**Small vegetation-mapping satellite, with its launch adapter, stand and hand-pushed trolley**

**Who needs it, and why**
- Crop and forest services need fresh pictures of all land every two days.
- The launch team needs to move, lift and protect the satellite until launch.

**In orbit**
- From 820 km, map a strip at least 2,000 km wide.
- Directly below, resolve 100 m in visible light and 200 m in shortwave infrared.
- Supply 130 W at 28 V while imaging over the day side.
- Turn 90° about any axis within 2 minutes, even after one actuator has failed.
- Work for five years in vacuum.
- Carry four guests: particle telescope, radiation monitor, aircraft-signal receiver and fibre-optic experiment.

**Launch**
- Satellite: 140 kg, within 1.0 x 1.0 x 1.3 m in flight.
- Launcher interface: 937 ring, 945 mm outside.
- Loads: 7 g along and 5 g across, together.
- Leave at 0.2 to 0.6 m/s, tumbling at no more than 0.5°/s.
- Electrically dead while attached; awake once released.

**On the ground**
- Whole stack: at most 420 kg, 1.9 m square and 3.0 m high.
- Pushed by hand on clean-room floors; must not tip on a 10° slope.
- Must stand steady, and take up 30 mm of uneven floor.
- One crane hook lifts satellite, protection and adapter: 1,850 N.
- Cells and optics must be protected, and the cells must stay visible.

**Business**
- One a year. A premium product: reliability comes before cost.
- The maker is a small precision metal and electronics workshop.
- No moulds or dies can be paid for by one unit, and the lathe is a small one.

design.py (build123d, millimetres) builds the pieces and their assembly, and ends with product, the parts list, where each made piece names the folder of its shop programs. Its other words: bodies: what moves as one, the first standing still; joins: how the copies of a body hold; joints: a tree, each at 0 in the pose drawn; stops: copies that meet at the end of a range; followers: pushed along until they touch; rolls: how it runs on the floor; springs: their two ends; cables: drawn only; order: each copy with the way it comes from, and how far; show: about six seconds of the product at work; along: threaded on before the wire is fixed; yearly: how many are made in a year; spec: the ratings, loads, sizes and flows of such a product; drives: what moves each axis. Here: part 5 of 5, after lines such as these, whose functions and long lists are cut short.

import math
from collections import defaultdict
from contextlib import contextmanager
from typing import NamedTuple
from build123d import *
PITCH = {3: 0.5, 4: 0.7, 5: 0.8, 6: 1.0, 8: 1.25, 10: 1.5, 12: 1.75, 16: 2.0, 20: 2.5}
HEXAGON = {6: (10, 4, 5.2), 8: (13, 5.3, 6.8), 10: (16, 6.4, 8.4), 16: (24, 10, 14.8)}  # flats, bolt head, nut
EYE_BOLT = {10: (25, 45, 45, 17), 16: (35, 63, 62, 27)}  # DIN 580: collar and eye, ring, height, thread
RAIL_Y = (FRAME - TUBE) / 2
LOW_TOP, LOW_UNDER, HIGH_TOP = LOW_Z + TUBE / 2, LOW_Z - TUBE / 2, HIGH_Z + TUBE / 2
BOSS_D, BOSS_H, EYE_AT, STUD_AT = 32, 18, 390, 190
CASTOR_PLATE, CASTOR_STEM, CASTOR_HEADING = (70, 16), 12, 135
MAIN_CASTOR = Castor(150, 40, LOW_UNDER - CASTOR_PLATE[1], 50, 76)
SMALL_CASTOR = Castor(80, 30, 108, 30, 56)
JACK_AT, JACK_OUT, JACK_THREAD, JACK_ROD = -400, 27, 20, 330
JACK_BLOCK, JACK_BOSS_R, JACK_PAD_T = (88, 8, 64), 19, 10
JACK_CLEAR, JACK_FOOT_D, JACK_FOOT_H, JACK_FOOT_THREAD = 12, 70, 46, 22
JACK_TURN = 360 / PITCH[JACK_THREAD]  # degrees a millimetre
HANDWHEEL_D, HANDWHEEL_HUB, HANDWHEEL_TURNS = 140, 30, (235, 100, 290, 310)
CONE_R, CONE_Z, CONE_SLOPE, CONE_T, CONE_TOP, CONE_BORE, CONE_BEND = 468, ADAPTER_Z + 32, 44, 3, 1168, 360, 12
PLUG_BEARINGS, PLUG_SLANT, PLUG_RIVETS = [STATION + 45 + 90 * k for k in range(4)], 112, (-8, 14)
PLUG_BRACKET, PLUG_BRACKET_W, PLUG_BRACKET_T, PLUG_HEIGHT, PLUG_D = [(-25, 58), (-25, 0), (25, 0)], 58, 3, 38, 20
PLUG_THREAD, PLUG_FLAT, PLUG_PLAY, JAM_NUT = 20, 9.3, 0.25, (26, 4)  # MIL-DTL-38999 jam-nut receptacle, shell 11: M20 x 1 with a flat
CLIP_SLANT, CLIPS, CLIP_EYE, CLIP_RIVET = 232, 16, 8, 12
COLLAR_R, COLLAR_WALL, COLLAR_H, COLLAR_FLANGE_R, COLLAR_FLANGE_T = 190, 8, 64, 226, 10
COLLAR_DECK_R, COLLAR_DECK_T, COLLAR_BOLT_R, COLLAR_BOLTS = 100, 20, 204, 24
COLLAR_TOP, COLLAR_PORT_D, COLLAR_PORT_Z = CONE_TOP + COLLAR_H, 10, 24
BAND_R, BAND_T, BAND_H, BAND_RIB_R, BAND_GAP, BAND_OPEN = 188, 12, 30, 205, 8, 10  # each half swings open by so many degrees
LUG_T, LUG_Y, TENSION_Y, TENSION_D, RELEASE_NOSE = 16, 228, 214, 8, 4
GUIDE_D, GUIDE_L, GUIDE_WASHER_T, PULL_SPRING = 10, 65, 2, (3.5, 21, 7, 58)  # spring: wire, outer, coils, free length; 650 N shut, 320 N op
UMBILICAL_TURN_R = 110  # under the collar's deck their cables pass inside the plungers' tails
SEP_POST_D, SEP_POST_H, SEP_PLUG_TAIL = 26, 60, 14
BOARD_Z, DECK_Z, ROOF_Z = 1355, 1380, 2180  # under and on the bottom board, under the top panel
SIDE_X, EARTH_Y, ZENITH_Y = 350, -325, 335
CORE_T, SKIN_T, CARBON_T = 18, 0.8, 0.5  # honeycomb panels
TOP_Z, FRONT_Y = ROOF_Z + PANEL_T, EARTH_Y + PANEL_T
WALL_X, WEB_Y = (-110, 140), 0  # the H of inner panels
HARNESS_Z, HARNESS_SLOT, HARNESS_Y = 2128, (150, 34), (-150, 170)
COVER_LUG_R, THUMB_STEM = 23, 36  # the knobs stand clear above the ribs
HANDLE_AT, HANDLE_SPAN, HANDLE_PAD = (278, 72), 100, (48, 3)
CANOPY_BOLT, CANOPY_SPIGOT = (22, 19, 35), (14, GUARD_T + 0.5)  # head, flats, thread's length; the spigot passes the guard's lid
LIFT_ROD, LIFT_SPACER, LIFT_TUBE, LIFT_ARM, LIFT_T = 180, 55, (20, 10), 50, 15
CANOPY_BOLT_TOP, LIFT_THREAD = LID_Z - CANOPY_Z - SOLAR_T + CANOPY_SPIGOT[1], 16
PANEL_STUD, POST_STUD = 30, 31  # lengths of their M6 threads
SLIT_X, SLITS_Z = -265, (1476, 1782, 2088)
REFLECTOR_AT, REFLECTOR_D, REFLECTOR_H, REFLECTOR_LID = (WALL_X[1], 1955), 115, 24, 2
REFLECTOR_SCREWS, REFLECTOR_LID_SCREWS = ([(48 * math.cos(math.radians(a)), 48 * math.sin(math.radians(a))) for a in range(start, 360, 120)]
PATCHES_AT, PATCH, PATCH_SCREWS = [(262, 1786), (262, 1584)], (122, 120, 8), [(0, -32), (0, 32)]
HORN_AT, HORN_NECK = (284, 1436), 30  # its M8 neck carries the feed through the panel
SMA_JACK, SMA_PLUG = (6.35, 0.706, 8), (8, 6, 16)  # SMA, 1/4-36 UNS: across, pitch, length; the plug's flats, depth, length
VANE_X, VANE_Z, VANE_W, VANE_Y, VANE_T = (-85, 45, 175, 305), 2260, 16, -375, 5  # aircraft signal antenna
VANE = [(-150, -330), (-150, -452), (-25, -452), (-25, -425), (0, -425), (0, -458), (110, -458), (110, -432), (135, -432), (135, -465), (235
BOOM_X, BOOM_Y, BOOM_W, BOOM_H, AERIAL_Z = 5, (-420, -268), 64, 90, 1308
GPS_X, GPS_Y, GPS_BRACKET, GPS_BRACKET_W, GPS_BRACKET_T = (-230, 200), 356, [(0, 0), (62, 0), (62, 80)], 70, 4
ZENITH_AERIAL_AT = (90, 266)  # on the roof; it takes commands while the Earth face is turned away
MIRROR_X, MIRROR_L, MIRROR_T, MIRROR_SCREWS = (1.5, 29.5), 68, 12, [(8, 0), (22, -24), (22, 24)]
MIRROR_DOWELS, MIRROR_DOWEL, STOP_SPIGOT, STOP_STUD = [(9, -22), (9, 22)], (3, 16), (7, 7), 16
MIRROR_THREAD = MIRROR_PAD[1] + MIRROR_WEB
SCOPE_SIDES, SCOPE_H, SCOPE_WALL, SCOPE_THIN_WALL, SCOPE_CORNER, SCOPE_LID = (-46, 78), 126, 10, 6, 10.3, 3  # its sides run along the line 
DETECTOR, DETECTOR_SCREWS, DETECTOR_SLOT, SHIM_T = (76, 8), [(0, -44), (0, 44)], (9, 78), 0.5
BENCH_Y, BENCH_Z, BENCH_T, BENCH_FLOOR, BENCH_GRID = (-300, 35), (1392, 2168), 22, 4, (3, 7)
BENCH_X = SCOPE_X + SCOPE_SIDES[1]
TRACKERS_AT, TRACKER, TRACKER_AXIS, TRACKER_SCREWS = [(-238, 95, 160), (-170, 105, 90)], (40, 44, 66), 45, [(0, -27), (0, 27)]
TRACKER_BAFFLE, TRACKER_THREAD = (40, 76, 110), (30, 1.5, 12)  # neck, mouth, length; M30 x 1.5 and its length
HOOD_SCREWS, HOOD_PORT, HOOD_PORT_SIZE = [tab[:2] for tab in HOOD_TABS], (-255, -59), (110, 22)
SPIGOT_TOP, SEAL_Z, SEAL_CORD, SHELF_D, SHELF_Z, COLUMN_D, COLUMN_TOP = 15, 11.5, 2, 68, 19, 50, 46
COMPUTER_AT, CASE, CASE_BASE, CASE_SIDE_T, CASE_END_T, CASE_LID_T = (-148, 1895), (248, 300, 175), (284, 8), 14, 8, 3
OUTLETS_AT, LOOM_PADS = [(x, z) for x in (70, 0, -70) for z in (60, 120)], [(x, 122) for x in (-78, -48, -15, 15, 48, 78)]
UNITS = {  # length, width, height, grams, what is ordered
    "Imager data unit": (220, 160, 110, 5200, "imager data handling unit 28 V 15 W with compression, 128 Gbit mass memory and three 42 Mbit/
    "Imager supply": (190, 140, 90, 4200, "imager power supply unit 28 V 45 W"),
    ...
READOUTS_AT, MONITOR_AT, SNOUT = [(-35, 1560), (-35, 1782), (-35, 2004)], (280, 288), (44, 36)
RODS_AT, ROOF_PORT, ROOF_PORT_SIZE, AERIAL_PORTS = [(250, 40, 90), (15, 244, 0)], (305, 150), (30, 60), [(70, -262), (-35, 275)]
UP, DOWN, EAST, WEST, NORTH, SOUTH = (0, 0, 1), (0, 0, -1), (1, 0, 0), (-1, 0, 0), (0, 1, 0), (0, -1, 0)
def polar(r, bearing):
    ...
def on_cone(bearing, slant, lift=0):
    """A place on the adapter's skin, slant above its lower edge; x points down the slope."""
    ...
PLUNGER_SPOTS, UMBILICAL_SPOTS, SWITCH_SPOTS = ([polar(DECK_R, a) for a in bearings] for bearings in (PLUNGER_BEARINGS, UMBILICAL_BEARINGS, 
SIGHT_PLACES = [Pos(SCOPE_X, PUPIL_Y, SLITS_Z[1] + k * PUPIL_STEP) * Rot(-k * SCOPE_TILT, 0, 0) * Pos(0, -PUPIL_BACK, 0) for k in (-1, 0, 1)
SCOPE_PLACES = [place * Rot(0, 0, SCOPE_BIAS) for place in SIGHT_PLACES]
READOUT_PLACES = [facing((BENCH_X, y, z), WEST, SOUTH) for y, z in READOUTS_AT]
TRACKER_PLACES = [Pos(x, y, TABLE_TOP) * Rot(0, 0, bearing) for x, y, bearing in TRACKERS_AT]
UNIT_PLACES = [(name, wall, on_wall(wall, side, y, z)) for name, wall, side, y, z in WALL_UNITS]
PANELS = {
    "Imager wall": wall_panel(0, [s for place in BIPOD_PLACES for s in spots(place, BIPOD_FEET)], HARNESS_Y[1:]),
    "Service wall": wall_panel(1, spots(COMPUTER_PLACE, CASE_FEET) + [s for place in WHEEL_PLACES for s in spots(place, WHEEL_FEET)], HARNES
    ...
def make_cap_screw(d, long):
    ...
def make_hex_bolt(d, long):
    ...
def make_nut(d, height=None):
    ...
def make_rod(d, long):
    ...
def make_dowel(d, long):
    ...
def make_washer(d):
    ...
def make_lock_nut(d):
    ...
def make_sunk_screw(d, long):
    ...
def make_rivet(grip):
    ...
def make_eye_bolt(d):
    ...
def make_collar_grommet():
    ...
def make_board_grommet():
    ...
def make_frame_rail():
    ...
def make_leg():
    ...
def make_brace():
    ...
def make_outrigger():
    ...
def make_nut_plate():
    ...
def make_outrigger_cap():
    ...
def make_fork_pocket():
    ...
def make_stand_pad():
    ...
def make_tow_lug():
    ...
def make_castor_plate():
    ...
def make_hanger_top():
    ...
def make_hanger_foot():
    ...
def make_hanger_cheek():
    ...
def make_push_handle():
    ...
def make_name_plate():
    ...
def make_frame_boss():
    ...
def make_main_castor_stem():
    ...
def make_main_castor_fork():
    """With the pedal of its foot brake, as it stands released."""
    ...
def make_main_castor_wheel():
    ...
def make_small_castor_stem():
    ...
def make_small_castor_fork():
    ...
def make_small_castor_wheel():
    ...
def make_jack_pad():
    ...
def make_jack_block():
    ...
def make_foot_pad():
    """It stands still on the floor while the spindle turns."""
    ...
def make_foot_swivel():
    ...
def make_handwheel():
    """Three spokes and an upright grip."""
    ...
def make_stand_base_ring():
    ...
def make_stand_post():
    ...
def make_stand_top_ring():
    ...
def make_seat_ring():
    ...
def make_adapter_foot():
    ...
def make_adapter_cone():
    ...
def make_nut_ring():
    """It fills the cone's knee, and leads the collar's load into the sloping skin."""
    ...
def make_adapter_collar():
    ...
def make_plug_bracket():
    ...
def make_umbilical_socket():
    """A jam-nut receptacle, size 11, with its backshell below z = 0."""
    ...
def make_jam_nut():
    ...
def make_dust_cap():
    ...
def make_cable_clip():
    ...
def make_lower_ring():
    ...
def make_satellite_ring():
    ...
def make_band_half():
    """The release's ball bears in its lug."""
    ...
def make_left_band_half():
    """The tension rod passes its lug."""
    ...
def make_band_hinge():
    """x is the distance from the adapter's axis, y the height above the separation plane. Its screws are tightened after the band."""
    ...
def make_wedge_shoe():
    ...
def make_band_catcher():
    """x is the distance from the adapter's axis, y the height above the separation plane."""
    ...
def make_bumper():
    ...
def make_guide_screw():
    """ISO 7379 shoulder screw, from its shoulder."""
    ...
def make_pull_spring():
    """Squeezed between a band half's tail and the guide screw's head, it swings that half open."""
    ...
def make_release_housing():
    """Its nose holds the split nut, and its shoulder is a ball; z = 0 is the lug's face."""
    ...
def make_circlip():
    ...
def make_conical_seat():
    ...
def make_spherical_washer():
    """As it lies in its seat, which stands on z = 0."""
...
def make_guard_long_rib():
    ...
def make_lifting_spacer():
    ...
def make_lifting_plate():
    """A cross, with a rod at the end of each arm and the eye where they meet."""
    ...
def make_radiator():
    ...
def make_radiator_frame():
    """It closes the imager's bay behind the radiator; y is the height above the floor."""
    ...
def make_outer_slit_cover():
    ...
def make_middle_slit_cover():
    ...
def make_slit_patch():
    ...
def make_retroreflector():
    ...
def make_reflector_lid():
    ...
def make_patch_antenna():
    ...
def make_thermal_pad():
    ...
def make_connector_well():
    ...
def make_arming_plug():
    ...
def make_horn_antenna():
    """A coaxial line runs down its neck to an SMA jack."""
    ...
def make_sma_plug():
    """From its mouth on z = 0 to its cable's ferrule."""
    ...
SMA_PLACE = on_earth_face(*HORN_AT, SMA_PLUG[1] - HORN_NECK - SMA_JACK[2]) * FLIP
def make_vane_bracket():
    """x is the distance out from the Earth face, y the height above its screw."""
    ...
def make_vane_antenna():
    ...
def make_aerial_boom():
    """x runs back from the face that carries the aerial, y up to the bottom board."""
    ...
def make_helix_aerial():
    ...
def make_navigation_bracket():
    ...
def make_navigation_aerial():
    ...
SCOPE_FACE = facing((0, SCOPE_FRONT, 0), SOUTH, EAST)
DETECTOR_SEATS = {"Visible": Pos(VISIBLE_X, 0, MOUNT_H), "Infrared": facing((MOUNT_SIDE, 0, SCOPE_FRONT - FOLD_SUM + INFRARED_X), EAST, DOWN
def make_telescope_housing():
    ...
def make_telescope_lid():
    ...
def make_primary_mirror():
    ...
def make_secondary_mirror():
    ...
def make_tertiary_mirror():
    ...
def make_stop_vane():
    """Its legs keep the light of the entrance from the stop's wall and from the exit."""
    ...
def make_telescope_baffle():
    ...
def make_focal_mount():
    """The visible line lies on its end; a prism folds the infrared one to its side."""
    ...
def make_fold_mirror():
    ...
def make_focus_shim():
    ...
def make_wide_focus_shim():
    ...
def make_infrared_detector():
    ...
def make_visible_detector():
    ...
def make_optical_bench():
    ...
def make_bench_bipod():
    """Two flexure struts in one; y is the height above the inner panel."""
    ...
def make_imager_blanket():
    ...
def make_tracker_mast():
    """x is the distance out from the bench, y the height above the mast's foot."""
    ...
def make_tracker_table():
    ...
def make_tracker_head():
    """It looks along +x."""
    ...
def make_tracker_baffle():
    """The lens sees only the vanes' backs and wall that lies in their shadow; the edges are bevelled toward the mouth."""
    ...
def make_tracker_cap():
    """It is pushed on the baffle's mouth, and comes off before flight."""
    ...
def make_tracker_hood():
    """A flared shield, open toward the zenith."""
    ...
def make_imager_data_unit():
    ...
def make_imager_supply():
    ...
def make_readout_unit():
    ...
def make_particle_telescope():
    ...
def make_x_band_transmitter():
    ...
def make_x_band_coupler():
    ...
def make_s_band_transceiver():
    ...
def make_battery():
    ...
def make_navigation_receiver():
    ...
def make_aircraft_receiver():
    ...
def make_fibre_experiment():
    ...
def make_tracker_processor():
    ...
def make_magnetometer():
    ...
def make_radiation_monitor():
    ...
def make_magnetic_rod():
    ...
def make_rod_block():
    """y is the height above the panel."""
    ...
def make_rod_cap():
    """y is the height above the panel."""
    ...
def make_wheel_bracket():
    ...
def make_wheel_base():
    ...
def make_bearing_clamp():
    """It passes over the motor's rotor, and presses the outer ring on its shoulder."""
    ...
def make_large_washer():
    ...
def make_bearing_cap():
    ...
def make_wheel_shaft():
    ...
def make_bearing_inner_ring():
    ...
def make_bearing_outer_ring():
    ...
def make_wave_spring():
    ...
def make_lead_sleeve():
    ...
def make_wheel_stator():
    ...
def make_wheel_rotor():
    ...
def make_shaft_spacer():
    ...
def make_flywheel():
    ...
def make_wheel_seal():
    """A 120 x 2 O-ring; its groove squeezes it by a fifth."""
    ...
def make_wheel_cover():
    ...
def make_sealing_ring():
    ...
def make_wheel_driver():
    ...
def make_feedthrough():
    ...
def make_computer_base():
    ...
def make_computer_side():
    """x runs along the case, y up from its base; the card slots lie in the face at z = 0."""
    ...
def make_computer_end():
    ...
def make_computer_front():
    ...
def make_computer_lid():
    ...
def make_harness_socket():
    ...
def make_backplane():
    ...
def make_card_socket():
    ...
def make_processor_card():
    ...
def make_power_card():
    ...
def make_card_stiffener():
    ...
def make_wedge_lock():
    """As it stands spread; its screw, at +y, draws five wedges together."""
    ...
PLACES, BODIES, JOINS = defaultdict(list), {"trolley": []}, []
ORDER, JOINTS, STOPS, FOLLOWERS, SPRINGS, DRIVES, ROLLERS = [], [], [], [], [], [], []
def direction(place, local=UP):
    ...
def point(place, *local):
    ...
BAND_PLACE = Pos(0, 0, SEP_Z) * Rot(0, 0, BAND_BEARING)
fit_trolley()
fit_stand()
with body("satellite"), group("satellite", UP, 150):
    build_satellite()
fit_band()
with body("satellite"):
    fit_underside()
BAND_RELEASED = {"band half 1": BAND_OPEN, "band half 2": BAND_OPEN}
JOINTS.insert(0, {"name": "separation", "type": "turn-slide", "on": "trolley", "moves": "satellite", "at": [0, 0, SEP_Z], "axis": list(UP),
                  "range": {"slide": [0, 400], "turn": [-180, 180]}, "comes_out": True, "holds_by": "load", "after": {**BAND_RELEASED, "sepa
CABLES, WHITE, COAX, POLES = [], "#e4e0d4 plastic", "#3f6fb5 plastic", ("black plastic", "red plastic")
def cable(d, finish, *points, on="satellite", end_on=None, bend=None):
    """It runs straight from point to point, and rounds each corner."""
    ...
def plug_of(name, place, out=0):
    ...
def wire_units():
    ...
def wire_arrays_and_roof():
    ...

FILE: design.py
def wire_imager():
    data, supply, processor = (next(entry for entry in UNIT_PLACES if entry[0] == name) for name in ("Imager data unit", "Imager supply", "Tracker processor"))
    cable(5, "red plastic", *(point(place, 0, way * UNITS[name][0] / 2, 45) for (name, _, place), way in ((supply, 1), (data, -1))))
    for k, (scope, readout) in enumerate(zip(SCOPE_PLACES, READOUT_PLACES)):
        side = 1 if k else -1
        for seat, beside, out in zip(DETECTOR_SEATS.values(), (9, -6), (50, 30)):
            tail, above = (scope * SCOPE_FACE * seat * Pos(beside, side * y, SHIM_T + 5.5) for y in (DETECTOR[0] / 2, SCOPE_H / 2 + 17))
            behind = above.position + Vector(direction(SIGHT_PLACES[k], NORTH)) * 130
            y, z = READOUTS_AT[k][0] - UNITS["Readout unit"][1] / 2, READOUTS_AT[k][1] + side * 40
            cable(3, "#c9852f plastic", tail.position, above.position, behind, (BENCH_X - out, y - 20, z), (BENCH_X - out, y, z))
        far = plug_of(data[0], data[2])
        cable(4, WHITE, plug_of("Readout unit", readout), plug_of("Readout unit", readout, 50), (-327, far[1] + 8 * k - 8, far[2]), (far[0], far[1] + 8 * k - 8, far[2]))
        strap = (BENCH_X + BENCH_T / 2, SLITS_Z[k])
        cable(8, "copper", (strap[0], BENCH_Y[0], strap[1]), (strap[0], EARTH_Y, strap[1]))
    for k, (name, _, place) in enumerate(entry for entry in UNIT_PLACES if entry[0] == "X band transmitter"):  # the pictures go from the mass memory straight to each transmitter
        start, end, high = point(data[2], 30 - 7 * k, UNITS[data[0]][0] / 2, 45), plug_of(name, place), HARNESS_Z + 12
        round_web, lane, riser = WALL_X[1] + 32 + 6 * k, HARNESS_Y[0] + 8 + 6 * k, 52 + 5 * k
        cable(4, WHITE, start, (*start[:2], high), (round_web, start[1], high), (round_web, lane, high), (riser, lane, high), (riser, end[1] + 9, end[2]), (end[0], end[1] + 9, end[2]))
    for k, place in enumerate(TRACKER_PLACES):
        back, bend = (point(place, -TRACKER[0] / 2 - out, 0, 25) for out in (0, 22))
        x, y = HOOD_PORT[0] + 20 + 18 * k, HOOD_PORT[1]
        end, lane, high = plug_of(processor[0], processor[2]), HARNESS_Y[1] - 68 + 5 * k, HARNESS_Z + 10
        cable(3, WHITE, back, bend, (x, y, back[2]), (x, y, high), (x, lane, high), (45, lane, high), (45, end[1] - 10 * k, end[2]), (end[0], end[1] - 10 * k, end[2]))


def wire_aerials():
    def ends(name, way):
        """The middle of each such unit's upper or lower end, and a point before it."""
        long, _, high = UNITS[name][:3]
        return [[point(place, 0, way * (long / 2 + out), high / 2) for out in (0, 18)] for piece, _, place in UNIT_PLACES if piece == name]

    pin_y, high = FRONT_Y + 4, HARNESS_Z + 11
    coupler = next(place for name, _, place in UNIT_PLACES if name == "X band coupler")  # two transmitters share the Earth face's antenna
    for way, k in ((1, 1), (-1, 2)):
        end, before = ends("X band transmitter", way)[k]
        x, y, _ = point(coupler, UNITS["X band coupler"][1] / 2, 0, 14)
        cable(3, COAX, end, before, (x, y - 30, before[2]), (x, y, before[2]))
    feeds = [((x, pin_y, z), end) for (x, z), end in zip(PATCHES_AT, ends("S band transceiver", 1))] + [(point(SMA_PLACE, 0, 0, SMA_PLUG[2]), [plug_of("X band coupler", coupler, out) for out in (0, 18)])]
    for k, (pin, (end, before)) in enumerate(feeds):
        lane, riser = HARNESS_Y[0] + 50 + 7 * k, (pin[0] - 8 * k * (k < 2), pin_y + 12)
        bend = (pin[0], pin[1] + 12, pin[2])
        bow = [(*bend[:2], pin[2] + 35), (*riser, pin[2] + 80)] if bend[1] > riser[1] + 1 else []  # from the SMA plug back to the panel, clear of the computer
        cable(3, COAX, pin, bend, *bow, (*riser, high), (riser[0], lane, high), (28, lane, high), (28, lane, before[2]), before, end)
    end, before = ends("X band transmitter", -1)[0]
    x, y = AERIAL_PORTS[0]
    cable(3, COAX, end, before, (x, y, before[2]), (x, y, AERIAL_Z), (BOOM_X + 62, BOOM_Y[0] - 2.5, AERIAL_Z), (BOOM_X + 43, BOOM_Y[0] - 2.5, AERIAL_Z))
    for k, (end, before) in enumerate(ends("Navigation receiver", -1)):
        x, y = AERIAL_PORTS[1][0] + 5 * k - 2.5, AERIAL_PORTS[1][1]
        cable(3, COAX, end, before, (x, y, before[2]), (x, y, AERIAL_Z), (GPS_X[k], y + 20, AERIAL_Z), (GPS_X[k], GPS_Y - 10, AERIAL_Z))
    (end, before), (x, y), lane = ends("Aircraft receiver", 1)[0], ROOF_PORT, HARNESS_Y[1] + 58
    cable(3, COAX, (x - 15, VANE[0][1], VANE_Z + VANE_T / 2), (x - 15, -280, VANE_Z + VANE_T / 2), (x, y - 21, TOP_Z + 25), (x, y - 21, high), (x - 60, lane, high), (50, lane, high), (50, lane, before[2]), before, end)
    (end, before), lane, side = ends("S band transceiver", -1)[1], HARNESS_Y[0] + 38, WALL_X[1] + 60
    roof = [(ZENITH_AERIAL_AT[0], ZENITH_AERIAL_AT[1] + GPS_BRACKET[1][0] - 10), (ZENITH_AERIAL_AT[0], 292), (side, 292), (side, 232), (x, y + 7)]
    cable(3, COAX, *((*spot, TOP_Z + BOARD_Z - AERIAL_Z) for spot in roof), (x, y + 7, high), (side, y + 7, high), (side, lane, high), (16, lane, high), (16, lane, before[2]), before, end)


def wire_adapter():
    def to_socket(bearing):
        back = PLUG_SLANT - PLUG_BRACKET[0][0] + 40
        return [point(on_cone(bearing, slant, lift), 0, 0, 0) for slant, lift in ((back + 110, 20), (back + 35, PLUG_HEIGHT), (back, PLUG_HEIGHT))]

    port = CONE_TOP + COLLAR_PORT_Z
    for spot, bearing in zip(UMBILICAL_SPOTS, PLUG_BEARINGS[1::2]):
        cable(5, WHITE, (*spot, COLLAR_TOP + SEP_POST_H - SEP_PLUG_TAIL), (*spot, port), (*polar(UMBILICAL_TURN_R, bearing), port), (*polar(232, bearing), port), *to_socket(bearing), on="trolley")
    tip = BAND_GAP + LUG_T + 40
    for side, socket, arc in ((1, PLUG_BEARINGS[2], range(205, 235, 20)), (-1, PLUG_BEARINGS[0], range(185, 70, -18))):  # one lead for each heater, with slack for the band's swing
        loop = [point(BAND_PLACE, tip + along, TENSION_Y + out + 2.2 * side, z) for along, out, z in ((0, 0, 0), (30, 0, 0), (36, 50, -25), (30, 40, -70))]
        cable(4, WHITE, *loop, *((*polar(244, a), port - 2 + 6 * (side < 0)) for a in arc), *to_socket(socket), on="band half 1", end_on="trolley")
    for bearing in PLUG_BEARINGS:  # the bonding lead from socket to socket, through the clips
        clips = [on_cone(bearing + 360 * (k + 0.5) / CLIPS, CLIP_SLANT, CLIP_EYE) for k in range(CLIPS // 4)]
        shells = [on_cone(a, PLUG_SLANT + 60, PLUG_HEIGHT) for a in (bearing, bearing + 90)]
        cable(5, WHITE, point(shells[0], 0, 5, 0), *(point(clip, 0, y, 0) for clip in clips for y in (-22, 22)), point(shells[1], 0, -5, 0), on="trolley")
    stud_top = LOW_TOP + BOSS_H + HEXAGON[10][1]
    cable(6, "#b5c21e plastic", (RAIL_Y, STUD_AT, stud_top), (RAIL_Y + 20, STUD_AT, stud_top + 50), (RAIL_Y + 150, STUD_AT + 10, stud_top - 20), (RAIL_Y + 190, STUD_AT + 30, 3),
          (RAIL_Y + 250, STUD_AT + 200, 3), (RAIL_Y + 170, STUD_AT + 380, 3), on="trolley")  # earth lead


wire_units()
wire_arrays_and_roof()
wire_imager()
wire_aerials()
wire_adapter()


# ================================================================ pieces
ALLOY, SHEET_ALLOY, STAINLESS, FREE_STAINLESS = "aluminium 6061-T6", "aluminium 5052-H32", "stainless steel 304", "stainless steel 303"
STRONG_ALLOY = "aluminium 7075-T6"
CARBON = ALLOY
STEEL, BRIGHT, PALE_GOLD, GOLD, BLACK, AMBER, TAN = "stainless steel", "aluminium", "#d9cba0 paint", "#a8843c paint", "#101210 paint", "#d39a14 plastic", "#b9a27c paint"
HONEYCOMB_DENSITY = 50e-6  # g/mm3, adhesive film included


def made(material, finish, *names, **more):
    return {name: {"folder": name.lower().replace(" ", "_"), "material": material, "finish": finish, **more} for name in names}


def thread(male, d, start, end, pitch=None):
    return {"male": male, "d": d, "pitch": pitch or PITCH[d], "from": list(start), "to": list(end)}


def along_z(male, d, start, end, pitch=None):
    return thread(male, d, (0, 0, start), (0, 0, end), pitch)


def bought(what, finish, grams=None, *threads, material=None):
    return {"bought": what, "finish": finish, **({"grams": grams} if grams else {}), **({"threads": list(threads)} if threads else {}), **({"material": material} if material else {})}


def castor_pieces(size, castor, grams, brake=""):
    what = f"swivel castor {castor.wheel} mm, polyamide wheel, M12 stem{brake}"
    return {f"{size} castor stem": bought(what, "zinc steel", grams[0], along_z(True, CASTOR_STEM, castor.height, castor.height + CASTOR_PLATE[1] - 1)),
            f"{size} castor fork": bought(what, STEEL, grams[1]), f"{size} castor wheel": bought(what, "#ece6da plastic", grams[2], material="PA6")}


STANDARDS = {"Cap screw": "ISO4762", "Hex bolt": "ISO4017", "Set screw": "ISO4026", "Nut": "ISO4032", "Thin nut": "ISO4035", "Lock nut": "ISO7040",
             "Washer": "ISO7089", "Dowel": "ISO2338"}
CORE_EDGES = {"Fore panel": AMBER, "Aft panel": "#2a2618 plastic", "Zenith panel": AMBER, "Canopy": "#cdb897 plastic"}
RELEASE, WHEEL_MOTOR = "shape-memory release device 28 V 15 kN with two heaters, ball shoulder and Inconel 718 tension rod", "frameless brushless motor 36 mm, 8 poles, 28 V 30 mN m, with Hall sensors and thermistor, leads at one end"
MIRROR_FINISH = "diamond-turned, nickel-plated, polished and silvered, to 30 nm of form and 2 nm of roughness"
SEPARATION_CONNECTOR, LEVELLING_FOOT = "19-pin separation connector, keyed, on flanges, the plug floating 1.5 mm", "swivel levelling foot 70 mm with M20 socket, 20 kN"
PIECES = {
    **made(STAINLESS, STEEL, "Frame rail", "Jack pad", "Nut plate", "Leg", "Brace", "Outrigger", "Outrigger cap", "Fork pocket", "Stand pad", "Tow lug", "Castor plate", "Hanger top",
           "Hanger foot", "Hanger cheek", "Push handle", "Frame boss"),
    **made("free-cutting steel 11SMnPb30", "zinc steel", "Jack block", threads=[along_z(False, JACK_THREAD, JACK_BLOCK[2] / 2, -JACK_BLOCK[2] / 2)]),
    **made(SHEET_ALLOY, "white paint", "Name plate"),
    **made(ALLOY, BRIGHT, "Stand base ring", "Stand post", "Stand top ring", "Nut ring", "Upright bar", "Cross bar", "Web bar", "Roof fore bar", "Roof aft bar", "Roof zenith bar",
           "Threaded insert", "Plain insert", "Post insert", "Lifting spacer", "Lifting plate", "Imager wall skin", "Service wall skin", "Web skin", "Vane bracket", "Aerial boom",
           "Optical bench", "Card stiffener", "Tracker mast", "Tracker table", "Rod block", "Rod cap", "Wheel base", "Bearing cap", "Wheel cover", "Band catcher", "Plug pedestal"),
    **made(ALLOY, BRIGHT, "Connector post", threads=[along_z(True, 20, -4, -COLLAR_DECK_T - 2)]),
    **made(ALLOY, "#d39a14 paint", "Roof earth bar", "Radiator frame"),
    **made(ALLOY, BLACK, "Bottom board", "Roof skin", "Earth panel skin", "Telescope housing", "Telescope lid", "Telescope baffle", "Focal mount", "Tracker baffle",
           "Computer base", "Computer side", "Computer end", "Computer lid"),
    **made(ALLOY, BLACK, "Computer front", threads=[thread(False, 20, (x, y, CASE_END_T / 2), (x, y, -CASE_END_T / 2), 1) for x, y in OUTLETS_AT]),
    **made(STRONG_ALLOY, "#3c3a34 paint", "Band half", "Left band half", "Band hinge"),
    **made(STRONG_ALLOY, BLACK, "Satellite ring", "Lower ring", "Wedge shoe"),
    **made(ALLOY, PALE_GOLD, "Adapter foot"),
    **made(SHEET_ALLOY, PALE_GOLD, "Adapter cone", "Reflector lid"),
    **made(ALLOY, GOLD, "Connector well"),
    **made(ALLOY, GOLD, "Adapter collar", threads=[thread(False, 20, (x, y, COLLAR_H), (x, y, COLLAR_H - COLLAR_DECK_T)) for x, y in PLUNGER_SPOTS + SWITCH_SPOTS]),
    **made(SHEET_ALLOY, GOLD, "Plug bracket"),
    **made(SHEET_ALLOY, BLACK, "Stop vane"),
    **made(SHEET_ALLOY, BRIGHT, "Wheel bracket", "Navigation bracket"),
    **made(ALLOY, "#e6e4de paint", "Radiator"),
    **made(SHEET_ALLOY, "#8f1d1d paint", "Outer slit cover", "Middle slit cover"),
    **made(SHEET_ALLOY, TAN, "Thermal pad"),
    **made("acetal (POM)", "white plastic", "Seat ring"),
    **made("acetal (POM)", "grey plastic", "Handle pad"),
    **made("PA12", "#d8d6cf paint", "Tracker hood"),
    **made("PA12", "white plastic", "Slot liner", "Hood port liner", "Roof port liner"),
    **made("phosphor bronze", "bronze", "Plunger bush", threads=[along_z(True, 20, -4, -COLLAR_DECK_T - 2)]),
    **made(FREE_STAINLESS, STEEL, "Plunger", "Guide pin", "Wheel shaft", "Shaft spacer", "Flywheel"),
    **made(STAINLESS, STEEL, "Stop washer", "Focus shim", "Wide focus shim", "Bearing clamp", "Push spring"),
    **made("spring steel", "blackened steel", "Pull spring"),
    **made(FREE_STAINLESS, STEEL, "Panel stud", threads=[along_z(True, 6, -2, -PANEL_STUD)]),
    **made(FREE_STAINLESS, STEEL, "Canopy post", threads=[along_z(True, 6, -2, -POST_STUD)]),
    **made(FREE_STAINLESS, STEEL, "Canopy bolt", threads=[along_z(True, 8, -2.5, -CANOPY_BOLT[2]), along_z(False, 8, CANOPY_BOLT_TOP, CANOPY_BOLT_TOP - LIFT_THREAD)]),
    **made("titanium grade 2", "titanium", "Bench bipod"),
    **made(CARBON, "#17171a paint", "Fore panel skin", "Aft panel skin", "Zenith panel skin"),
    **made(CARBON, "#5a564f paint", "Canopy skin"),
    **made("PET", "#ddd3c4 plastic", "Insulating film", "Canopy film", "Slit patch"),
    **made("copper", "silver", "Bus bar", "Canopy bus bar", "Canopy link bar"),
    **made("PET", "#c9a227 plastic", "Imager blanket"),
    **made("acrylic", "clear", "Cover pane", "Level rib", "Upright rib", "Guard end", "Guard side", "Guard lid", "Guard cross rib", "Guard long rib"),
    **made("FR4", "green plastic", "Wheel driver", "Backplane", "Processor card", "Power card"),
    **{name: {"bought": f"{STANDARDS[name.rpartition(' ')[0]]} {name.rpartition(' ')[2]}", "finish": STEEL} for name in PLACES if name.rpartition(" ")[0] in STANDARDS and name[-1].isdigit()},
    **{f"{name} core": bought("vented aluminium honeycomb core, 18 thick, 4.8 cell", CORE_EDGES.get(name, "#8d8f8c plastic"), round(math.prod(panel.size) * CORE_T * HONEYCOMB_DENSITY))
       for name, panel in PANELS.items()},
    **{name: bought(what, BRIGHT if name == "Radiation monitor" else "#b59a55 paint" if "band" in name else "#2b2c30 paint", grams) for name, (*_, grams, what) in UNITS.items()},
    **castor_pieces("Main", MAIN_CASTOR, (190, 780, 550), ", foot brake"),
    **castor_pieces("Small", SMALL_CASTOR, (110, 280, 130)),
    "Rivet 4x7": {"bought": "RIVET 4x7", "finish": "#4a4030 paint"},
    "Rivet 4x6": {"bought": "RIVET 4x6", "finish": BRIGHT},
    "Rivet 4x5": {"bought": "RIVET 4x5", "finish": BRIGHT},
    "Jack spindle": {"bought": f"ROD M{JACK_THREAD}x{JACK_ROD}", "finish": "blackened steel"},
    "Lifting rod": {"bought": f"ROD M8x{LIFT_ROD}", "finish": STEEL},
    "Bearing inner ring": {"bought": "BEARING 608"},
    "Bearing outer ring": {"bought": "BEARING 608"},
    "Wheel seal": {"bought": "ORING 120x2", "material": "rubber FKM", "finish": "black rubber"},
    "Large washer": bought("large washer ISO 7093 M4", STEEL, 0.8, material=STAINLESS),
    "Sealing ring": bought("copper sealing ring DIN 7603 A4x8", "copper", 0.3, material="copper"),
    "Collar grommet": bought("push-in grommet for a 10 hole in an 8 wall", "black rubber", 1, material="silicone"),
    "Lead sleeve": bought("polyamide tube 4 x 0.5, 7 long", "white plastic", 0.1, material="PA12"),
    "Feed sleeve": bought("polyamide tube 6 x 1, 19 long", "white plastic", 0.3, material="PA12"),
    "Sunk screw M6x20": {"bought": "ISO10642 M6x20", "material": "PA6", "finish": "white plastic"},  # plastic, so that it neither crazes the pane nor scratches a cell
    "Board grommet": bought("push-in grommet for a 14 hole in a 4 wall", "black rubber", 1, material="silicone"),
    "Foot swivel": bought(LEVELLING_FOOT, "zinc steel", 130, along_z(False, JACK_THREAD, JACK_FOOT_H, JACK_FOOT_H - JACK_FOOT_THREAD)),
    "Foot pad": bought(LEVELLING_FOOT, "zinc steel", 380),
    "Wave spring": {**bought("wave spring washer 21.6 x 17 for a 608 bearing, 30 N", STEEL, 1, material="stainless spring steel 301"), "flexible": True},
    "Handwheel": bought("three-spoke handwheel 140 mm, M20 hub, with grip", "black plastic", 520, along_z(False, JACK_THREAD, 0, HANDWHEEL_HUB), thread(False, 6, (-17, 0, 10), (-10, 0, 10))),
    "Eye bolt": bought("eye bolt DIN 580 M10", STEEL, 110, along_z(True, 10, 0, -EYE_BOLT[10][3])),
    "Lifting eye": bought("eye bolt DIN 580 M16", STEEL, 280, along_z(True, 16, 0, -EYE_BOLT[16][3])),
    "Umbilical socket": bought("circular jam-nut receptacle, size 11, with backshell", "#a9a396 paint", 45, along_z(True, PLUG_D, 0, PLUG_THREAD, 1)),
    "Jam nut": bought("jam nut M20 x 1 of a size 11 receptacle", "#a9a396 paint", 3, along_z(False, PLUG_D, 0, JAM_NUT[1], 1)),
    "Yellow dust cap": bought("screw cap for a size 11 receptacle", "#e8c410 plastic", 6, along_z(False, PLUG_D, 0, 14, 1)),
    "Red dust cap": bought("screw cap for a size 11 receptacle, red", "#c8503c plastic", 6, along_z(False, PLUG_D, 0, 14, 1)),
    "Cable clip": bought("P-clip, 9 mm eye", BRIGHT, 3),
    "Guide screw": bought(f"shoulder screw ISO 7379 {GUIDE_D} x {GUIDE_L}, M8", STEEL, 55, along_z(True, 8, 0, -13)),
    "Release housing": bought(RELEASE, BRIGHT, 90),
    "Circlip": {**bought("circlip DIN 471 15 x 1", STEEL, 0.7, material="stainless spring steel 301"), "flexible": True},
    "Conical seat": bought("conical seat DIN 6319 D 9.6", STEEL, 4, material=FREE_STAINLESS),
    "Spherical washer": bought("spherical washer DIN 6319 C 8.4", STEEL, 2.5, material=FREE_STAINLESS),
    "Bumper": bought("pre-crushed aluminium honeycomb energy absorber 24 x 20 x 14 with facing, 1400 N", "#8d8f8c plastic", 2),
    "Tension rod": bought(RELEASE, STEEL, 22, along_z(True, TENSION_D, -18, -TENSION_L)),
    "Separation plug": bought(SEPARATION_CONNECTOR, BRIGHT, 55),
    "Separation socket": bought(SEPARATION_CONNECTOR, BRIGHT, 65),
    "Separation switch": bought("sealed plunger switch M12, two poles that close on release, 28 V 10 A", STEEL, 45, along_z(True, 12, 0, 9)),
    "Cell string": bought("string of 16 triple-junction GaAs cells 79 x 40 with cover glass, diodes and insulated plus ribbons, 37 V 0.5 A", "#14182a plastic", 66),
    "Folded cell string": bought("string of 2 x 9 triple-junction GaAs cells 79 x 40 with cover glass and diodes, 42 V 0.5 A", "#14182a plastic", 72),
    "Return lead": bought("flat copper cable 4 x 0.1 in polyimide 6 x 0.3, ends bared on one face, 3 A", "#ddd3c4 plastic", 4),
    "Short cell string": bought("string of 8 triple-junction GaAs cells 79 x 40 with cover glass and diodes, 19 V 0.5 A", "#14182a plastic", 32),
    "Diode board": bought("potted clamp-diode module 60 V 5 A", "#5a1c10 plastic", 25),
    "Terminal strip": bought("bonded terminal strip, 2 ways", "#b9b6ac plastic", 8),
    "Panel connector": bought("micro-D receptacle on a bonded foot with its plug, 9 ways at 3 A", "#a9a396 paint", 14),
    "Thumb screw": bought(f"knurled screw M4x12 with a stem of {THUMB_STEM}", STEEL, 28, along_z(True, 4, 0, -12)),
    "Cover handle": bought("bow handle, 100 mm, M6", "black plastic", 45, *(thread(False, 6, (0, y, 0), (0, y, 12)) for y in (-HANDLE_SPAN / 2, HANDLE_SPAN / 2))),
    "Retroreflector": bought("laser retroreflector with seven corner cubes", TAN, 450, *(thread(False, 4, (x, y, REFLECTOR_H), (x, y, REFLECTOR_H - 10)) for x, y in REFLECTOR_LID_SCREWS)),
    "Patch antenna": bought("S-band patch antenna", TAN, 180),
    "Horn antenna": bought("X-band isoflux antenna, bulkhead neck M8 with SMA jack", "white plastic", 90, along_z(True, 8, 0, -HORN_NECK),
                           along_z(True, SMA_JACK[0], -HORN_NECK, -HORN_NECK - SMA_JACK[2], SMA_JACK[1])),
    "SMA plug": bought("SMA cable plug, 18 GHz", "gold", 4, along_z(False, SMA_JACK[0], 0, SMA_PLUG[1], SMA_JACK[1])),

    "Helix aerial": bought("X-band helix antenna in its radome", "#d9c9b2 plastic", 260),
    "Navigation aerial": bought("GPS patch antenna", "white plastic", 110),
    "Zenith aerial": bought("S-band patch antenna, 72 across", BLACK, 110),
    "Vane antenna": bought("ADS-B printed end-fire array 1090 MHz, beam along its plane", BLACK, 600),
    "Arming plug": bought("arming receptacle M12 with plug, 28 V 13 A", "brass", 35, along_z(True, 12, 0, -12)),
    **{f"{name} mirror": bought(f"off-axis asphere on a three-pad flexure foot, {MIRROR_FINISH}", "chrome", grams, *(thread(False, 4, (x, y, 0), (x, y, MIRROR_THREAD)) for x, y in MIRROR_SCREWS), material=ALLOY)
       for name, grams in (("Primary", 86), ("Tertiary", 93))},
    "Secondary mirror": bought(f"convex sphere on its spigot, {MIRROR_FINISH}", "chrome", 4, along_z(True, 6, -STOP_SPIGOT[1], -STOP_STUD), material=ALLOY),
    "Fold mirror": bought("coated fold prism 8 x 80", "chrome", 14, material="glass"),
    "Infrared detector": bought("InGaAs line detector, 3 x 1024 pixels", "gold", 40),
    "Visible detector": bought("four-line CCD, 6000 pixels, with filters", "#30364a paint", 120),
    "Tracker head": bought("star tracker camera head 5 V 0.5 W", "gold", 300, thread(True, TRACKER_THREAD[0], (TRACKER[0] / 2, 0, TRACKER_AXIS), (TRACKER[0] / 2 + 8, 0, TRACKER_AXIS), TRACKER_THREAD[1])),
    "Tracker cap": bought("push-on polyethylene cap for a tube of 76, red", "#c8503c plastic", 15),
    "Magnetic rod": bought("magnetic torque rod 15 A m2 with two windings, 28 V 2 W", "#c9852f plastic", 850),
    "Wheel stator": bought(WHEEL_MOTOR, "copper", 75),
    "Wheel rotor": bought(WHEEL_MOTOR, "dark grey paint", 28),
    "Feedthrough": bought("hermetic 9-pin receptacle M12 with O-ring and plug", STEEL, 25, along_z(True, 12, 0, SPIGOT_TOP)),
    "Harness socket": bought("keyed push-pull receptacle M20 x 1, 26 ways at 2 A, with plug", "#a9a396 paint", 70, along_z(True, 20, 0, -12, 1)),
    "Wedge lock": bought("five-segment wedge lock 6.35 x 150 for an 8 slot, for bonding, 1.8 kN", "#2b2c30 paint", 16, material=ALLOY),
    "Card socket": bought("card-edge socket, 2 x 24 ways at 2.54", "black plastic", 14),
}


def copies(piece, shape):
    return [place * shape for place in PLACES[piece]]


if __name__ == "__main__":
    assembly = Compound(children=[
        *copies("Frame rail", make_frame_rail()),  # Frame rail
        *copies("Brace", make_brace()),  # Brace
        *copies("Outrigger", make_outrigger()),  # Outrigger
        *copies("Nut plate", make_nut_plate()),  # Nut plate
        *copies("Jack pad", make_jack_pad()),  # Jack pad
        *copies("Outrigger cap", make_outrigger_cap()),  # Outrigger cap
        *copies("Castor plate", make_castor_plate()),  # Castor plate
        *copies("Frame boss", make_frame_boss()),  # Frame boss
        *copies("Fork pocket", make_fork_pocket()),  # Fork pocket
        *copies("Tow lug", make_tow_lug()),  # Tow lug
        *copies("Leg", make_leg()),  # Leg
        *copies("Stand pad", make_stand_pad()),  # Stand pad
        *copies("Push handle", make_push_handle()),  # Push handle
        *copies("Name plate", make_name_plate()),  # Name plate
        *copies("Hanger top", make_hanger_top()),  # Hanger top
        *copies("Hanger cheek", make_hanger_cheek()),  # Hanger cheek
        *copies("Hanger foot", make_hanger_foot()),  # Hanger foot
        *copies("Hex bolt M6x20", make_hex_bolt(6, 20)),  # Hex bolt M6x20
        *copies("Small castor stem", make_small_castor_stem()),  # Small castor stem
        *copies("Small castor fork", make_small_castor_fork()),  # Small castor fork
        *copies("Small castor wheel", make_small_castor_wheel()),  # Small castor wheel
        *copies("Main castor stem", make_main_castor_stem()),  # Main castor stem
        *copies("Main castor fork", make_main_castor_fork()),  # Main castor fork
        *copies("Main castor wheel", make_main_castor_wheel()),  # Main castor wheel
        *copies("Hex bolt M10x12", make_hex_bolt(10, 12)),  # Hex bolt M10x12
        *copies("Eye bolt", make_eye_bolt(10)),  # Eye bolt
        *copies("Jack block", make_jack_block()),  # Jack block
        *copies("Hex bolt M6x16", make_hex_bolt(6, 16)),  # Hex bolt M6x16
        *copies("Jack spindle", make_rod(JACK_THREAD, JACK_ROD)),  # Jack spindle
        *copies("Foot swivel", make_foot_swivel()),  # Foot swivel
        *copies("Foot pad", make_foot_pad()),  # Foot pad
        *copies("Handwheel", make_handwheel()),  # Handwheel
        *copies("Set screw M6x6", make_rod(6, 6)),  # Set screw M6x6
        *copies("Stand top ring", make_stand_top_ring()),  # Stand top ring
        *copies("Stand post", make_stand_post()),  # Stand post
        *copies("Cap screw M10x30", make_cap_screw(10, 30)),  # Cap screw M10x30
        *copies("Seat ring", make_seat_ring()),  # Seat ring
        *copies("Adapter foot", make_adapter_foot()),  # Adapter foot
        *copies("Adapter cone", make_adapter_cone()),  # Adapter cone
        *copies("Rivet 4x7", make_rivet(7)),  # Rivet 4x7
        *copies("Nut ring", make_nut_ring()),  # Nut ring
        *copies("Cap screw M5x12", make_cap_screw(5, 12)),  # Cap screw M5x12
        *copies("Plug bracket", make_plug_bracket()),  # Plug bracket
        *copies("Rivet 4x6", make_rivet(6)),  # Rivet 4x6
        *copies("Umbilical socket", make_umbilical_socket()),  # Umbilical socket
        *copies("Jam nut", make_jam_nut()),  # Jam nut
        *copies("Yellow dust cap", make_dust_cap()),  # Yellow dust cap
        *copies("Red dust cap", make_dust_cap()),  # Red dust cap
        *copies("Cable clip", make_cable_clip()),  # Cable clip
        *copies("Rivet 4x5", make_rivet(5)),  # Rivet 4x5
        *copies("Adapter collar", make_adapter_collar()),  # Adapter collar
        *copies("Collar grommet", make_collar_grommet()),  # Collar grommet
        *copies("Lower ring", make_lower_ring()),  # Lower ring
        *copies("Cap screw M6x20", make_cap_screw(6, 20)),  # Cap screw M6x20
        *copies("Connector post", make_connector_post()),  # Connector post
        *copies("Plug pedestal", make_plug_pedestal()),  # Plug pedestal
        *copies("Cap screw M4x30", make_cap_screw(4, 30)),  # Cap screw M4x30
        *copies("Separation plug", make_separation_plug()),  # Separation plug
        *copies("Cap screw M4x12", make_cap_screw(4, 12)),  # Cap screw M4x12
        *copies("Guide pin", make_guide_pin()),  # Guide pin
        *copies("Stop washer", make_stop_washer()),  # Stop washer
        *copies("Cap screw M6x16", make_cap_screw(6, 16)),  # Cap screw M6x16
        *copies("Plunger bush", make_plunger_bush()),  # Plunger bush
        *copies("Push spring", make_push_spring()),  # Push spring
        *copies("Plunger", make_plunger()),  # Plunger
        *copies("Cap screw M6x12", make_cap_screw(6, 12)),  # Cap screw M6x12
        *copies("Cap screw M6x25", make_cap_screw(6, 25)),  # Cap screw M6x25
        *copies("Cap screw M6x45", make_cap_screw(6, 45)),  # Cap screw M6x45
        *copies("Stand base ring", make_stand_base_ring()),  # Stand base ring
        *copies("Hex bolt M10x55", make_hex_bolt(10, 55)),  # Hex bolt M10x55
        *copies("Nut M10", make_nut(10)),  # Nut M10
        *copies("Bottom board", make_bottom_board()),  # Bottom board
        *copies("Board grommet", make_board_grommet()),  # Board grommet
        *copies("Satellite ring", make_satellite_ring()),  # Satellite ring
        *copies("Separation socket", make_separation_socket()),  # Separation socket
        *copies("Separation switch", make_separation_switch()),  # Separation switch
        *copies("Web skin", make_web_skin()),  # Web skin
        *copies("Web core", make_web_core()),  # Web core
        *copies("Upright bar", make_upright_bar()),  # Upright bar
        *copies("Web bar", make_web_bar()),  # Web bar
        *copies("Threaded insert", make_threaded_insert()),  # Threaded insert
        *copies("Magnetic rod", make_magnetic_rod()),  # Magnetic rod
        *copies("Rod block", make_rod_block()),  # Rod block
        *copies("Rod cap", make_rod_cap()),  # Rod cap
        *copies("Cap screw M4x16", make_cap_screw(4, 16)),  # Cap screw M4x16
        *copies("Imager wall skin", make_imager_wall_skin()),  # Imager wall skin
        *copies("Imager wall core", make_imager_wall_core()),  # Imager wall core
        *copies("Cross bar", make_cross_bar()),  # Cross bar
        *copies("Plain insert", make_plain_insert()),  # Plain insert
        *copies("Slot liner", make_slot_liner()),  # Slot liner
        *copies("Imager data unit", make_imager_data_unit()),  # Imager data unit
        *copies("Imager supply", make_imager_supply()),  # Imager supply
        *copies("Particle telescope", make_particle_telescope()),  # Particle telescope
        *copies("Magnetometer", make_magnetometer()),  # Magnetometer
        *copies("S band transceiver", make_s_band_transceiver()),  # S band transceiver
        *copies("Navigation receiver", make_navigation_receiver()),  # Navigation receiver
        *copies("Fibre experiment", make_fibre_experiment()),  # Fibre experiment
        *copies("Cap screw M6x30", make_cap_screw(6, 30)),  # Cap screw M6x30
        *copies("Service wall skin", make_service_wall_skin()),  # Service wall skin
        *copies("Service wall core", make_service_wall_core()),  # Service wall core
        *copies("X band transmitter", make_x_band_transmitter()),  # X band transmitter
        *copies("Battery", make_battery()),  # Battery
        *copies("Aircraft receiver", make_aircraft_receiver()),  # Aircraft receiver
        *copies("Tracker processor", make_tracker_processor()),  # Tracker processor
        *copies("X band coupler", make_x_band_coupler()),  # X band coupler
        *copies("Cap screw M6x35", make_cap_screw(6, 35)),  # Cap screw M6x35
        *copies("Wheel bracket", make_wheel_bracket()),  # Wheel bracket
        *copies("Wheel base", make_wheel_base()),  # Wheel base
        *copies("Feedthrough", make_feedthrough()),  # Feedthrough
        *copies("Wheel seal", make_wheel_seal()),  # Wheel seal
        *copies("Wheel shaft", make_wheel_shaft()),  # Wheel shaft
        *copies("Bearing outer ring", make_bearing_outer_ring()),  # Bearing outer ring
        *copies("Bearing inner ring", make_bearing_inner_ring()),  # Bearing inner ring
        *copies("Large washer", make_large_washer()),  # Large washer
        *copies("Cap screw M4x8", make_cap_screw(4, 8)),  # Cap screw M4x8
        *copies("Wheel rotor", make_wheel_rotor()),  # Wheel rotor
        *copies("Bearing clamp", make_bearing_clamp()),  # Bearing clamp
        *copies("Cap screw M3x8", make_cap_screw(3, 8)),  # Cap screw M3x8
        *copies("Wheel stator", make_wheel_stator()),  # Wheel stator
        *copies("Wave spring", make_wave_spring()),  # Wave spring
        *copies("Bearing cap", make_bearing_cap()),  # Bearing cap
        *copies("Lead sleeve", make_lead_sleeve()),  # Lead sleeve
        *copies("Wheel driver", make_wheel_driver()),  # Wheel driver
        *copies("Shaft spacer", make_shaft_spacer()),  # Shaft spacer
        *copies("Flywheel", make_flywheel()),  # Flywheel
        *copies("Thin nut M6", make_nut(6, 3.2)),  # Thin nut M6
        *copies("Set screw M3x5", make_rod(3, 5)),  # Set screw M3x5
        *copies("Wheel cover", make_wheel_cover()),  # Wheel cover
        *copies("Cap screw M4x10", make_cap_screw(4, 10)),  # Cap screw M4x10
        *copies("Sealing ring", make_sealing_ring()),  # Sealing ring
        *copies("Cap screw M4x5", make_cap_screw(4, 5)),  # Cap screw M4x5
        *copies("Computer base", make_computer_base()),  # Computer base
        *copies("Backplane", make_backplane()),  # Backplane
        *copies("Card socket", make_card_socket()),  # Card socket
        *copies("Computer side", make_computer_side()),  # Computer side
        *copies("Computer end", make_computer_end()),  # Computer end
        *copies("Computer front", make_computer_front()),  # Computer front
        *copies("Cap screw M4x20", make_cap_screw(4, 20)),  # Cap screw M4x20
        *copies("Harness socket", make_harness_socket()),  # Harness socket
        *copies("Processor card", make_processor_card()),  # Processor card
        *copies("Card stiffener", make_card_stiffener()),  # Card stiffener
        *copies("Wedge lock", make_wedge_lock()),  # Wedge lock
        *copies("Power card", make_power_card()),  # Power card
        *copies("Computer lid", make_computer_lid()),  # Computer lid
        *copies("Bench bipod", make_bench_bipod()),  # Bench bipod
        *copies("Optical bench", make_optical_bench()),  # Optical bench
        *copies("Dowel 4x30", make_dowel(4, 30)),  # Dowel 4x30
        *copies("Telescope housing", make_telescope_housing()),  # Telescope housing
        *copies("Stop vane", make_stop_vane()),  # Stop vane
        *copies("Secondary mirror", make_secondary_mirror()),  # Secondary mirror
        *copies("Primary mirror", make_primary_mirror()),  # Primary mirror
        *copies("Tertiary mirror", make_tertiary_mirror()),  # Tertiary mirror
        *copies("Dowel 3x16", make_dowel(3, 16)),  # Dowel 3x16
        *copies("Telescope baffle", make_telescope_baffle()),  # Telescope baffle
        *copies("Focal mount", make_focal_mount()),  # Focal mount
        *copies("Dowel 2x10", make_dowel(2, 10)),  # Dowel 2x10
        *copies("Fold mirror", make_fold_mirror()),  # Fold mirror
        *copies("Focus shim", make_focus_shim()),  # Focus shim
        *copies("Wide focus shim", make_wide_focus_shim()),  # Wide focus shim
        *copies("Visible detector", make_visible_detector()),  # Visible detector
        *copies("Infrared detector", make_infrared_detector()),  # Infrared detector
        *copies("Telescope lid", make_telescope_lid()),  # Telescope lid
        *copies("Readout unit", make_readout_unit()),  # Readout unit
        *copies("Roof skin", make_roof_skin()),  # Roof skin
        *copies("Roof core", make_roof_core()),  # Roof core
        *copies("Roof fore bar", make_roof_fore_bar()),  # Roof fore bar
        *copies("Roof aft bar", make_roof_aft_bar()),  # Roof aft bar
        *copies("Roof zenith bar", make_roof_zenith_bar()),  # Roof zenith bar
        *copies("Roof earth bar", make_roof_earth_bar()),  # Roof earth bar
        *copies("Hood port liner", make_hood_port_liner()),  # Hood port liner
        *copies("Roof port liner", make_roof_port_liner()),  # Roof port liner
        *copies("Tracker mast", make_tracker_mast()),  # Tracker mast
        *copies("Tracker table", make_tracker_table()),  # Tracker table
        *copies("Cap screw M5x20", make_cap_screw(5, 20)),  # Cap screw M5x20
        *copies("Tracker hood", make_tracker_hood()),  # Tracker hood
        *copies("Tracker head", make_tracker_head()),  # Tracker head
        *copies("Tracker baffle", make_tracker_baffle()),  # Tracker baffle
        *copies("Tracker cap", make_tracker_cap()),  # Tracker cap
        *copies("Radiation monitor", make_radiation_monitor()),  # Radiation monitor
        *copies("Navigation bracket", make_navigation_bracket()),  # Navigation bracket
        *copies("Zenith aerial", make_navigation_aerial()),  # Zenith aerial
        *copies("Imager blanket", make_imager_blanket()),  # Imager blanket
        *copies("Earth panel skin", make_earth_panel_skin()),  # Earth panel skin
        *copies("Earth panel core", make_earth_panel_core()),  # Earth panel core
        *copies("Radiator frame", make_radiator_frame()),  # Radiator frame
        *copies("Cap screw M6x40", make_cap_screw(6, 40)),  # Cap screw M6x40
        *copies("Radiator", make_radiator()),  # Radiator
        *copies("Outer slit cover", make_outer_slit_cover()),  # Outer slit cover
        *copies("Middle slit cover", make_middle_slit_cover()),  # Middle slit cover
        *copies("Slit patch", make_slit_patch()),  # Slit patch
        *copies("Cap screw M4x6", make_cap_screw(4, 6)),  # Cap screw M4x6
        *copies("Retroreflector", make_retroreflector()),  # Retroreflector
        *copies("Cap screw M4x35", make_cap_screw(4, 35)),  # Cap screw M4x35
        *copies("Reflector lid", make_reflector_lid()),  # Reflector lid
        *copies("Patch antenna", make_patch_antenna()),  # Patch antenna
        *copies("Thermal pad", make_thermal_pad()),  # Thermal pad
        *copies("Connector well", make_connector_well()),  # Connector well
        *copies("Arming plug", make_arming_plug()),  # Arming plug
        *copies("Horn antenna", make_horn_antenna()),  # Horn antenna
        *copies("SMA plug", make_sma_plug()),  # SMA plug
        *copies("Washer M6", make_washer(6)),  # Washer M6
        *copies("Vane bracket", make_vane_bracket()),  # Vane bracket
        *copies("Vane antenna", make_vane_antenna()),  # Vane antenna
        *copies("Fore panel skin", make_fore_panel_skin()),  # Fore panel skin
        *copies("Fore panel core", make_fore_panel_core()),  # Fore panel core
        *copies("Feed sleeve", make_feed_sleeve()),  # Feed sleeve
        *copies("Insulating film", make_insulating_film()),  # Insulating film
        *copies("Return lead", make_return_lead()),  # Return lead
        *copies("Cell string", make_cell_string()),  # Cell string
        *copies("Folded cell string", make_folded_cell_string()),  # Folded cell string
        *copies("Bus bar", make_bus_bar()),  # Bus bar
        *copies("Canopy bus bar", make_canopy_bus_bar()),  # Canopy bus bar
        *copies("Canopy link bar", make_canopy_link_bar()),  # Canopy link bar
        *copies("Panel connector", make_panel_connector()),  # Panel connector
        *copies("Diode board", make_diode_board()),  # Diode board
        *copies("Terminal strip", make_terminal_strip()),  # Terminal strip
        *copies("Panel stud", make_panel_stud()),  # Panel stud
        *copies("Aft panel skin", make_aft_panel_skin()),  # Aft panel skin
        *copies("Aft panel core", make_aft_panel_core()),  # Aft panel core
        *copies("Zenith panel skin", make_zenith_panel_skin()),  # Zenith panel skin
        *copies("Zenith panel core", make_zenith_panel_core()),  # Zenith panel core
        *copies("Cover pane", make_cover_pane()),  # Cover pane
        *copies("Level rib", make_level_rib()),  # Level rib
        *copies("Upright rib", make_upright_rib()),  # Upright rib
        *copies("Handle pad", make_handle_pad()),  # Handle pad
        *copies("Cover handle", make_cover_handle()),  # Cover handle
        *copies("Sunk screw M6x20", make_sunk_screw(6, 20)),  # Sunk screw M6x20
        *copies("Thumb screw", make_thumb_screw()),  # Thumb screw
        *copies("Canopy post", make_canopy_post()),  # Canopy post
        *copies("Canopy skin", make_canopy_skin()),  # Canopy skin
        *copies("Canopy core", make_canopy_core()),  # Canopy core
        *copies("Post insert", make_post_insert()),  # Post insert
        *copies("Canopy film", make_canopy_film()),  # Canopy film
        *copies("Short cell string", make_short_cell_string()),  # Short cell string
        *copies("Canopy bolt", make_canopy_bolt()),  # Canopy bolt
        *copies("Guard lid", make_guard_lid()),  # Guard lid
        *copies("Guard cross rib", make_guard_cross_rib()),  # Guard cross rib
        *copies("Guard long rib", make_guard_long_rib()),  # Guard long rib
        *copies("Guard side", make_guard_side()),  # Guard side
        *copies("Guard end", make_guard_end()),  # Guard end
        *copies("Lifting rod", make_rod(8, LIFT_ROD)),  # Lifting rod
        *copies("Lifting spacer", make_lifting_spacer()),  # Lifting spacer
        *copies("Lifting plate", make_lifting_plate()),  # Lifting plate
        *copies("Washer M8", make_washer(8)),  # Washer M8
        *copies("Lock nut M8", make_lock_nut(8)),  # Lock nut M8
        *copies("Lifting eye", make_eye_bolt(16)),  # Lifting eye
        *copies("Thin nut M16", make_nut(16, 8)),  # Thin nut M16
        *copies("Band hinge", make_band_hinge()),  # Band hinge
        *copies("Cap screw M5x16", make_cap_screw(5, 16)),  # Cap screw M5x16
        *copies("Band half", make_band_half()),  # Band half
        *copies("Dowel 3x8", make_dowel(3, 8)),  # Dowel 3x8
        *copies("Wedge shoe", make_wedge_shoe()),  # Wedge shoe
        *copies("Left band half", make_left_band_half()),  # Left band half
        *copies("Dowel 10x45", make_dowel(10, 45)),  # Dowel 10x45
        *copies("Nut M8", make_nut(8)),  # Nut M8
        *copies("Tension rod", make_tension_rod()),  # Tension rod
        *copies("Release housing", make_release_housing()),  # Release housing
        *copies("Circlip", make_circlip()),  # Circlip
        *copies("Conical seat", make_conical_seat()),  # Conical seat
        *copies("Spherical washer", make_spherical_washer()),  # Spherical washer
        *copies("Band catcher", make_band_catcher()),  # Band catcher
        *copies("Bumper", make_bumper()),  # Bumper
        *copies("Pull spring", make_pull_spring()),  # Pull spring
        *copies("Washer M10", make_washer(10)),  # Washer M10
        *copies("Guide screw", make_guide_screw()),  # Guide screw
        *copies("Aerial boom", make_aerial_boom()),  # Aerial boom
        *copies("Helix aerial", make_helix_aerial()),  # Helix aerial
        *copies("Navigation aerial", make_navigation_aerial()),  # Navigation aerial
    ])

product = {
    "name": "Vegetation satellite on its launch adapter and trolley",
    "yearly": 1,
    "pieces": PIECES,
    "bodies": BODIES,
    "joins": JOINS,
    "joints": JOINTS,
    "stops": STOPS,
    "followers": FOLLOWERS,
    "springs": SPRINGS,
    "drives": DRIVES,
    "rolls": {"along": [*polar(1, CASTOR_HEADING + 180), 0], "wheels": ROLLERS},
    # Supply: each side panel (ten strings side by side, 37 V, 5 A) and the raised panel (two groups of four in series, 38 V, 2 A) has a lead
    #   from its plus and from its minus bar. Each feeds one power card through three ways a pole of the array socket, 1.7 A a way at most; its
    #   shunt switch holds the battery line at 28.5 to 29 V, with or without the battery, and a 30 V suppressor backs it up. The battery (28 V,
    #   12 Ah, 10 A fuse) joins that line through the lower plug in the well. Armed and mated, it loses 0.6 mA to the four shunt controls; the upper
    #   plug and the umbilicals each have a charging line, behind a fuse and a diode.
    # Stop circuit: the battery line reaches the bus (28 V, 5 A) only through both separation switches in series, which close on release; a broken
    #   wire leaves it dead. Pulling the lower plug cuts the battery. On the ground the umbilicals feed the bus, through a fuse and a diode.
    # Logic: 5 V, 2 A, from four fused converters behind diodes; each card makes its own 3.3 V, the processor cards behind a fuse.
    # Reaction wheels: an outlet and a serial line each, to the feedthrough; the driver in the base feeds the three phases, measures their
    #   current, cuts it at 1.2 A, and reads the Hall sensors and the thermistor.
    # Magnetic rods: two outlets each, 0.1 A, to windings of opposite sense. Radios, sensors and guests: an outlet and a serial line in one bundle.
    # Imager: its supply feeds the data unit, this the readout units, and each of these two detectors. The data unit stores the pictures
    #   (14 Gbit an orbit) and sends them to each X-band transmitter by a cable of its own. Tracker heads: 5 V from their processor.
    # Release: two heaters, either of which frees it, at 28 V, 3 A from the launcher through two of the sockets on the cone; the other two are the umbilicals.
    "cables": CABLES,
    "order": ORDER,
    "show": [
        {"move": {"roll": 300}, "seconds": 1.2},
        {"move": {f"jack {k}": -JACK_CLEAR * JACK_TURN for k in range(1, 5)}, "seconds": 1},
        {"move": BAND_RELEASED, "seconds": 0.5},
        {"move": {"separation.slide": 300}, "seconds": 1.3},
        {"move": {"separation.turn": 90, **{f"reaction wheel {k}": turn for k, turn in enumerate((720, 720, 720, -2160), 1)}}, "seconds": 2.5},
    ],
    "spec": {"grams": 372000, "volts": 28, "watts": 130,
             "loads": [{"on": "Lifting eye-1", "newtons": 1850, "way": list(UP)}]},  # satellite, covers and adapter hang from the crane
}
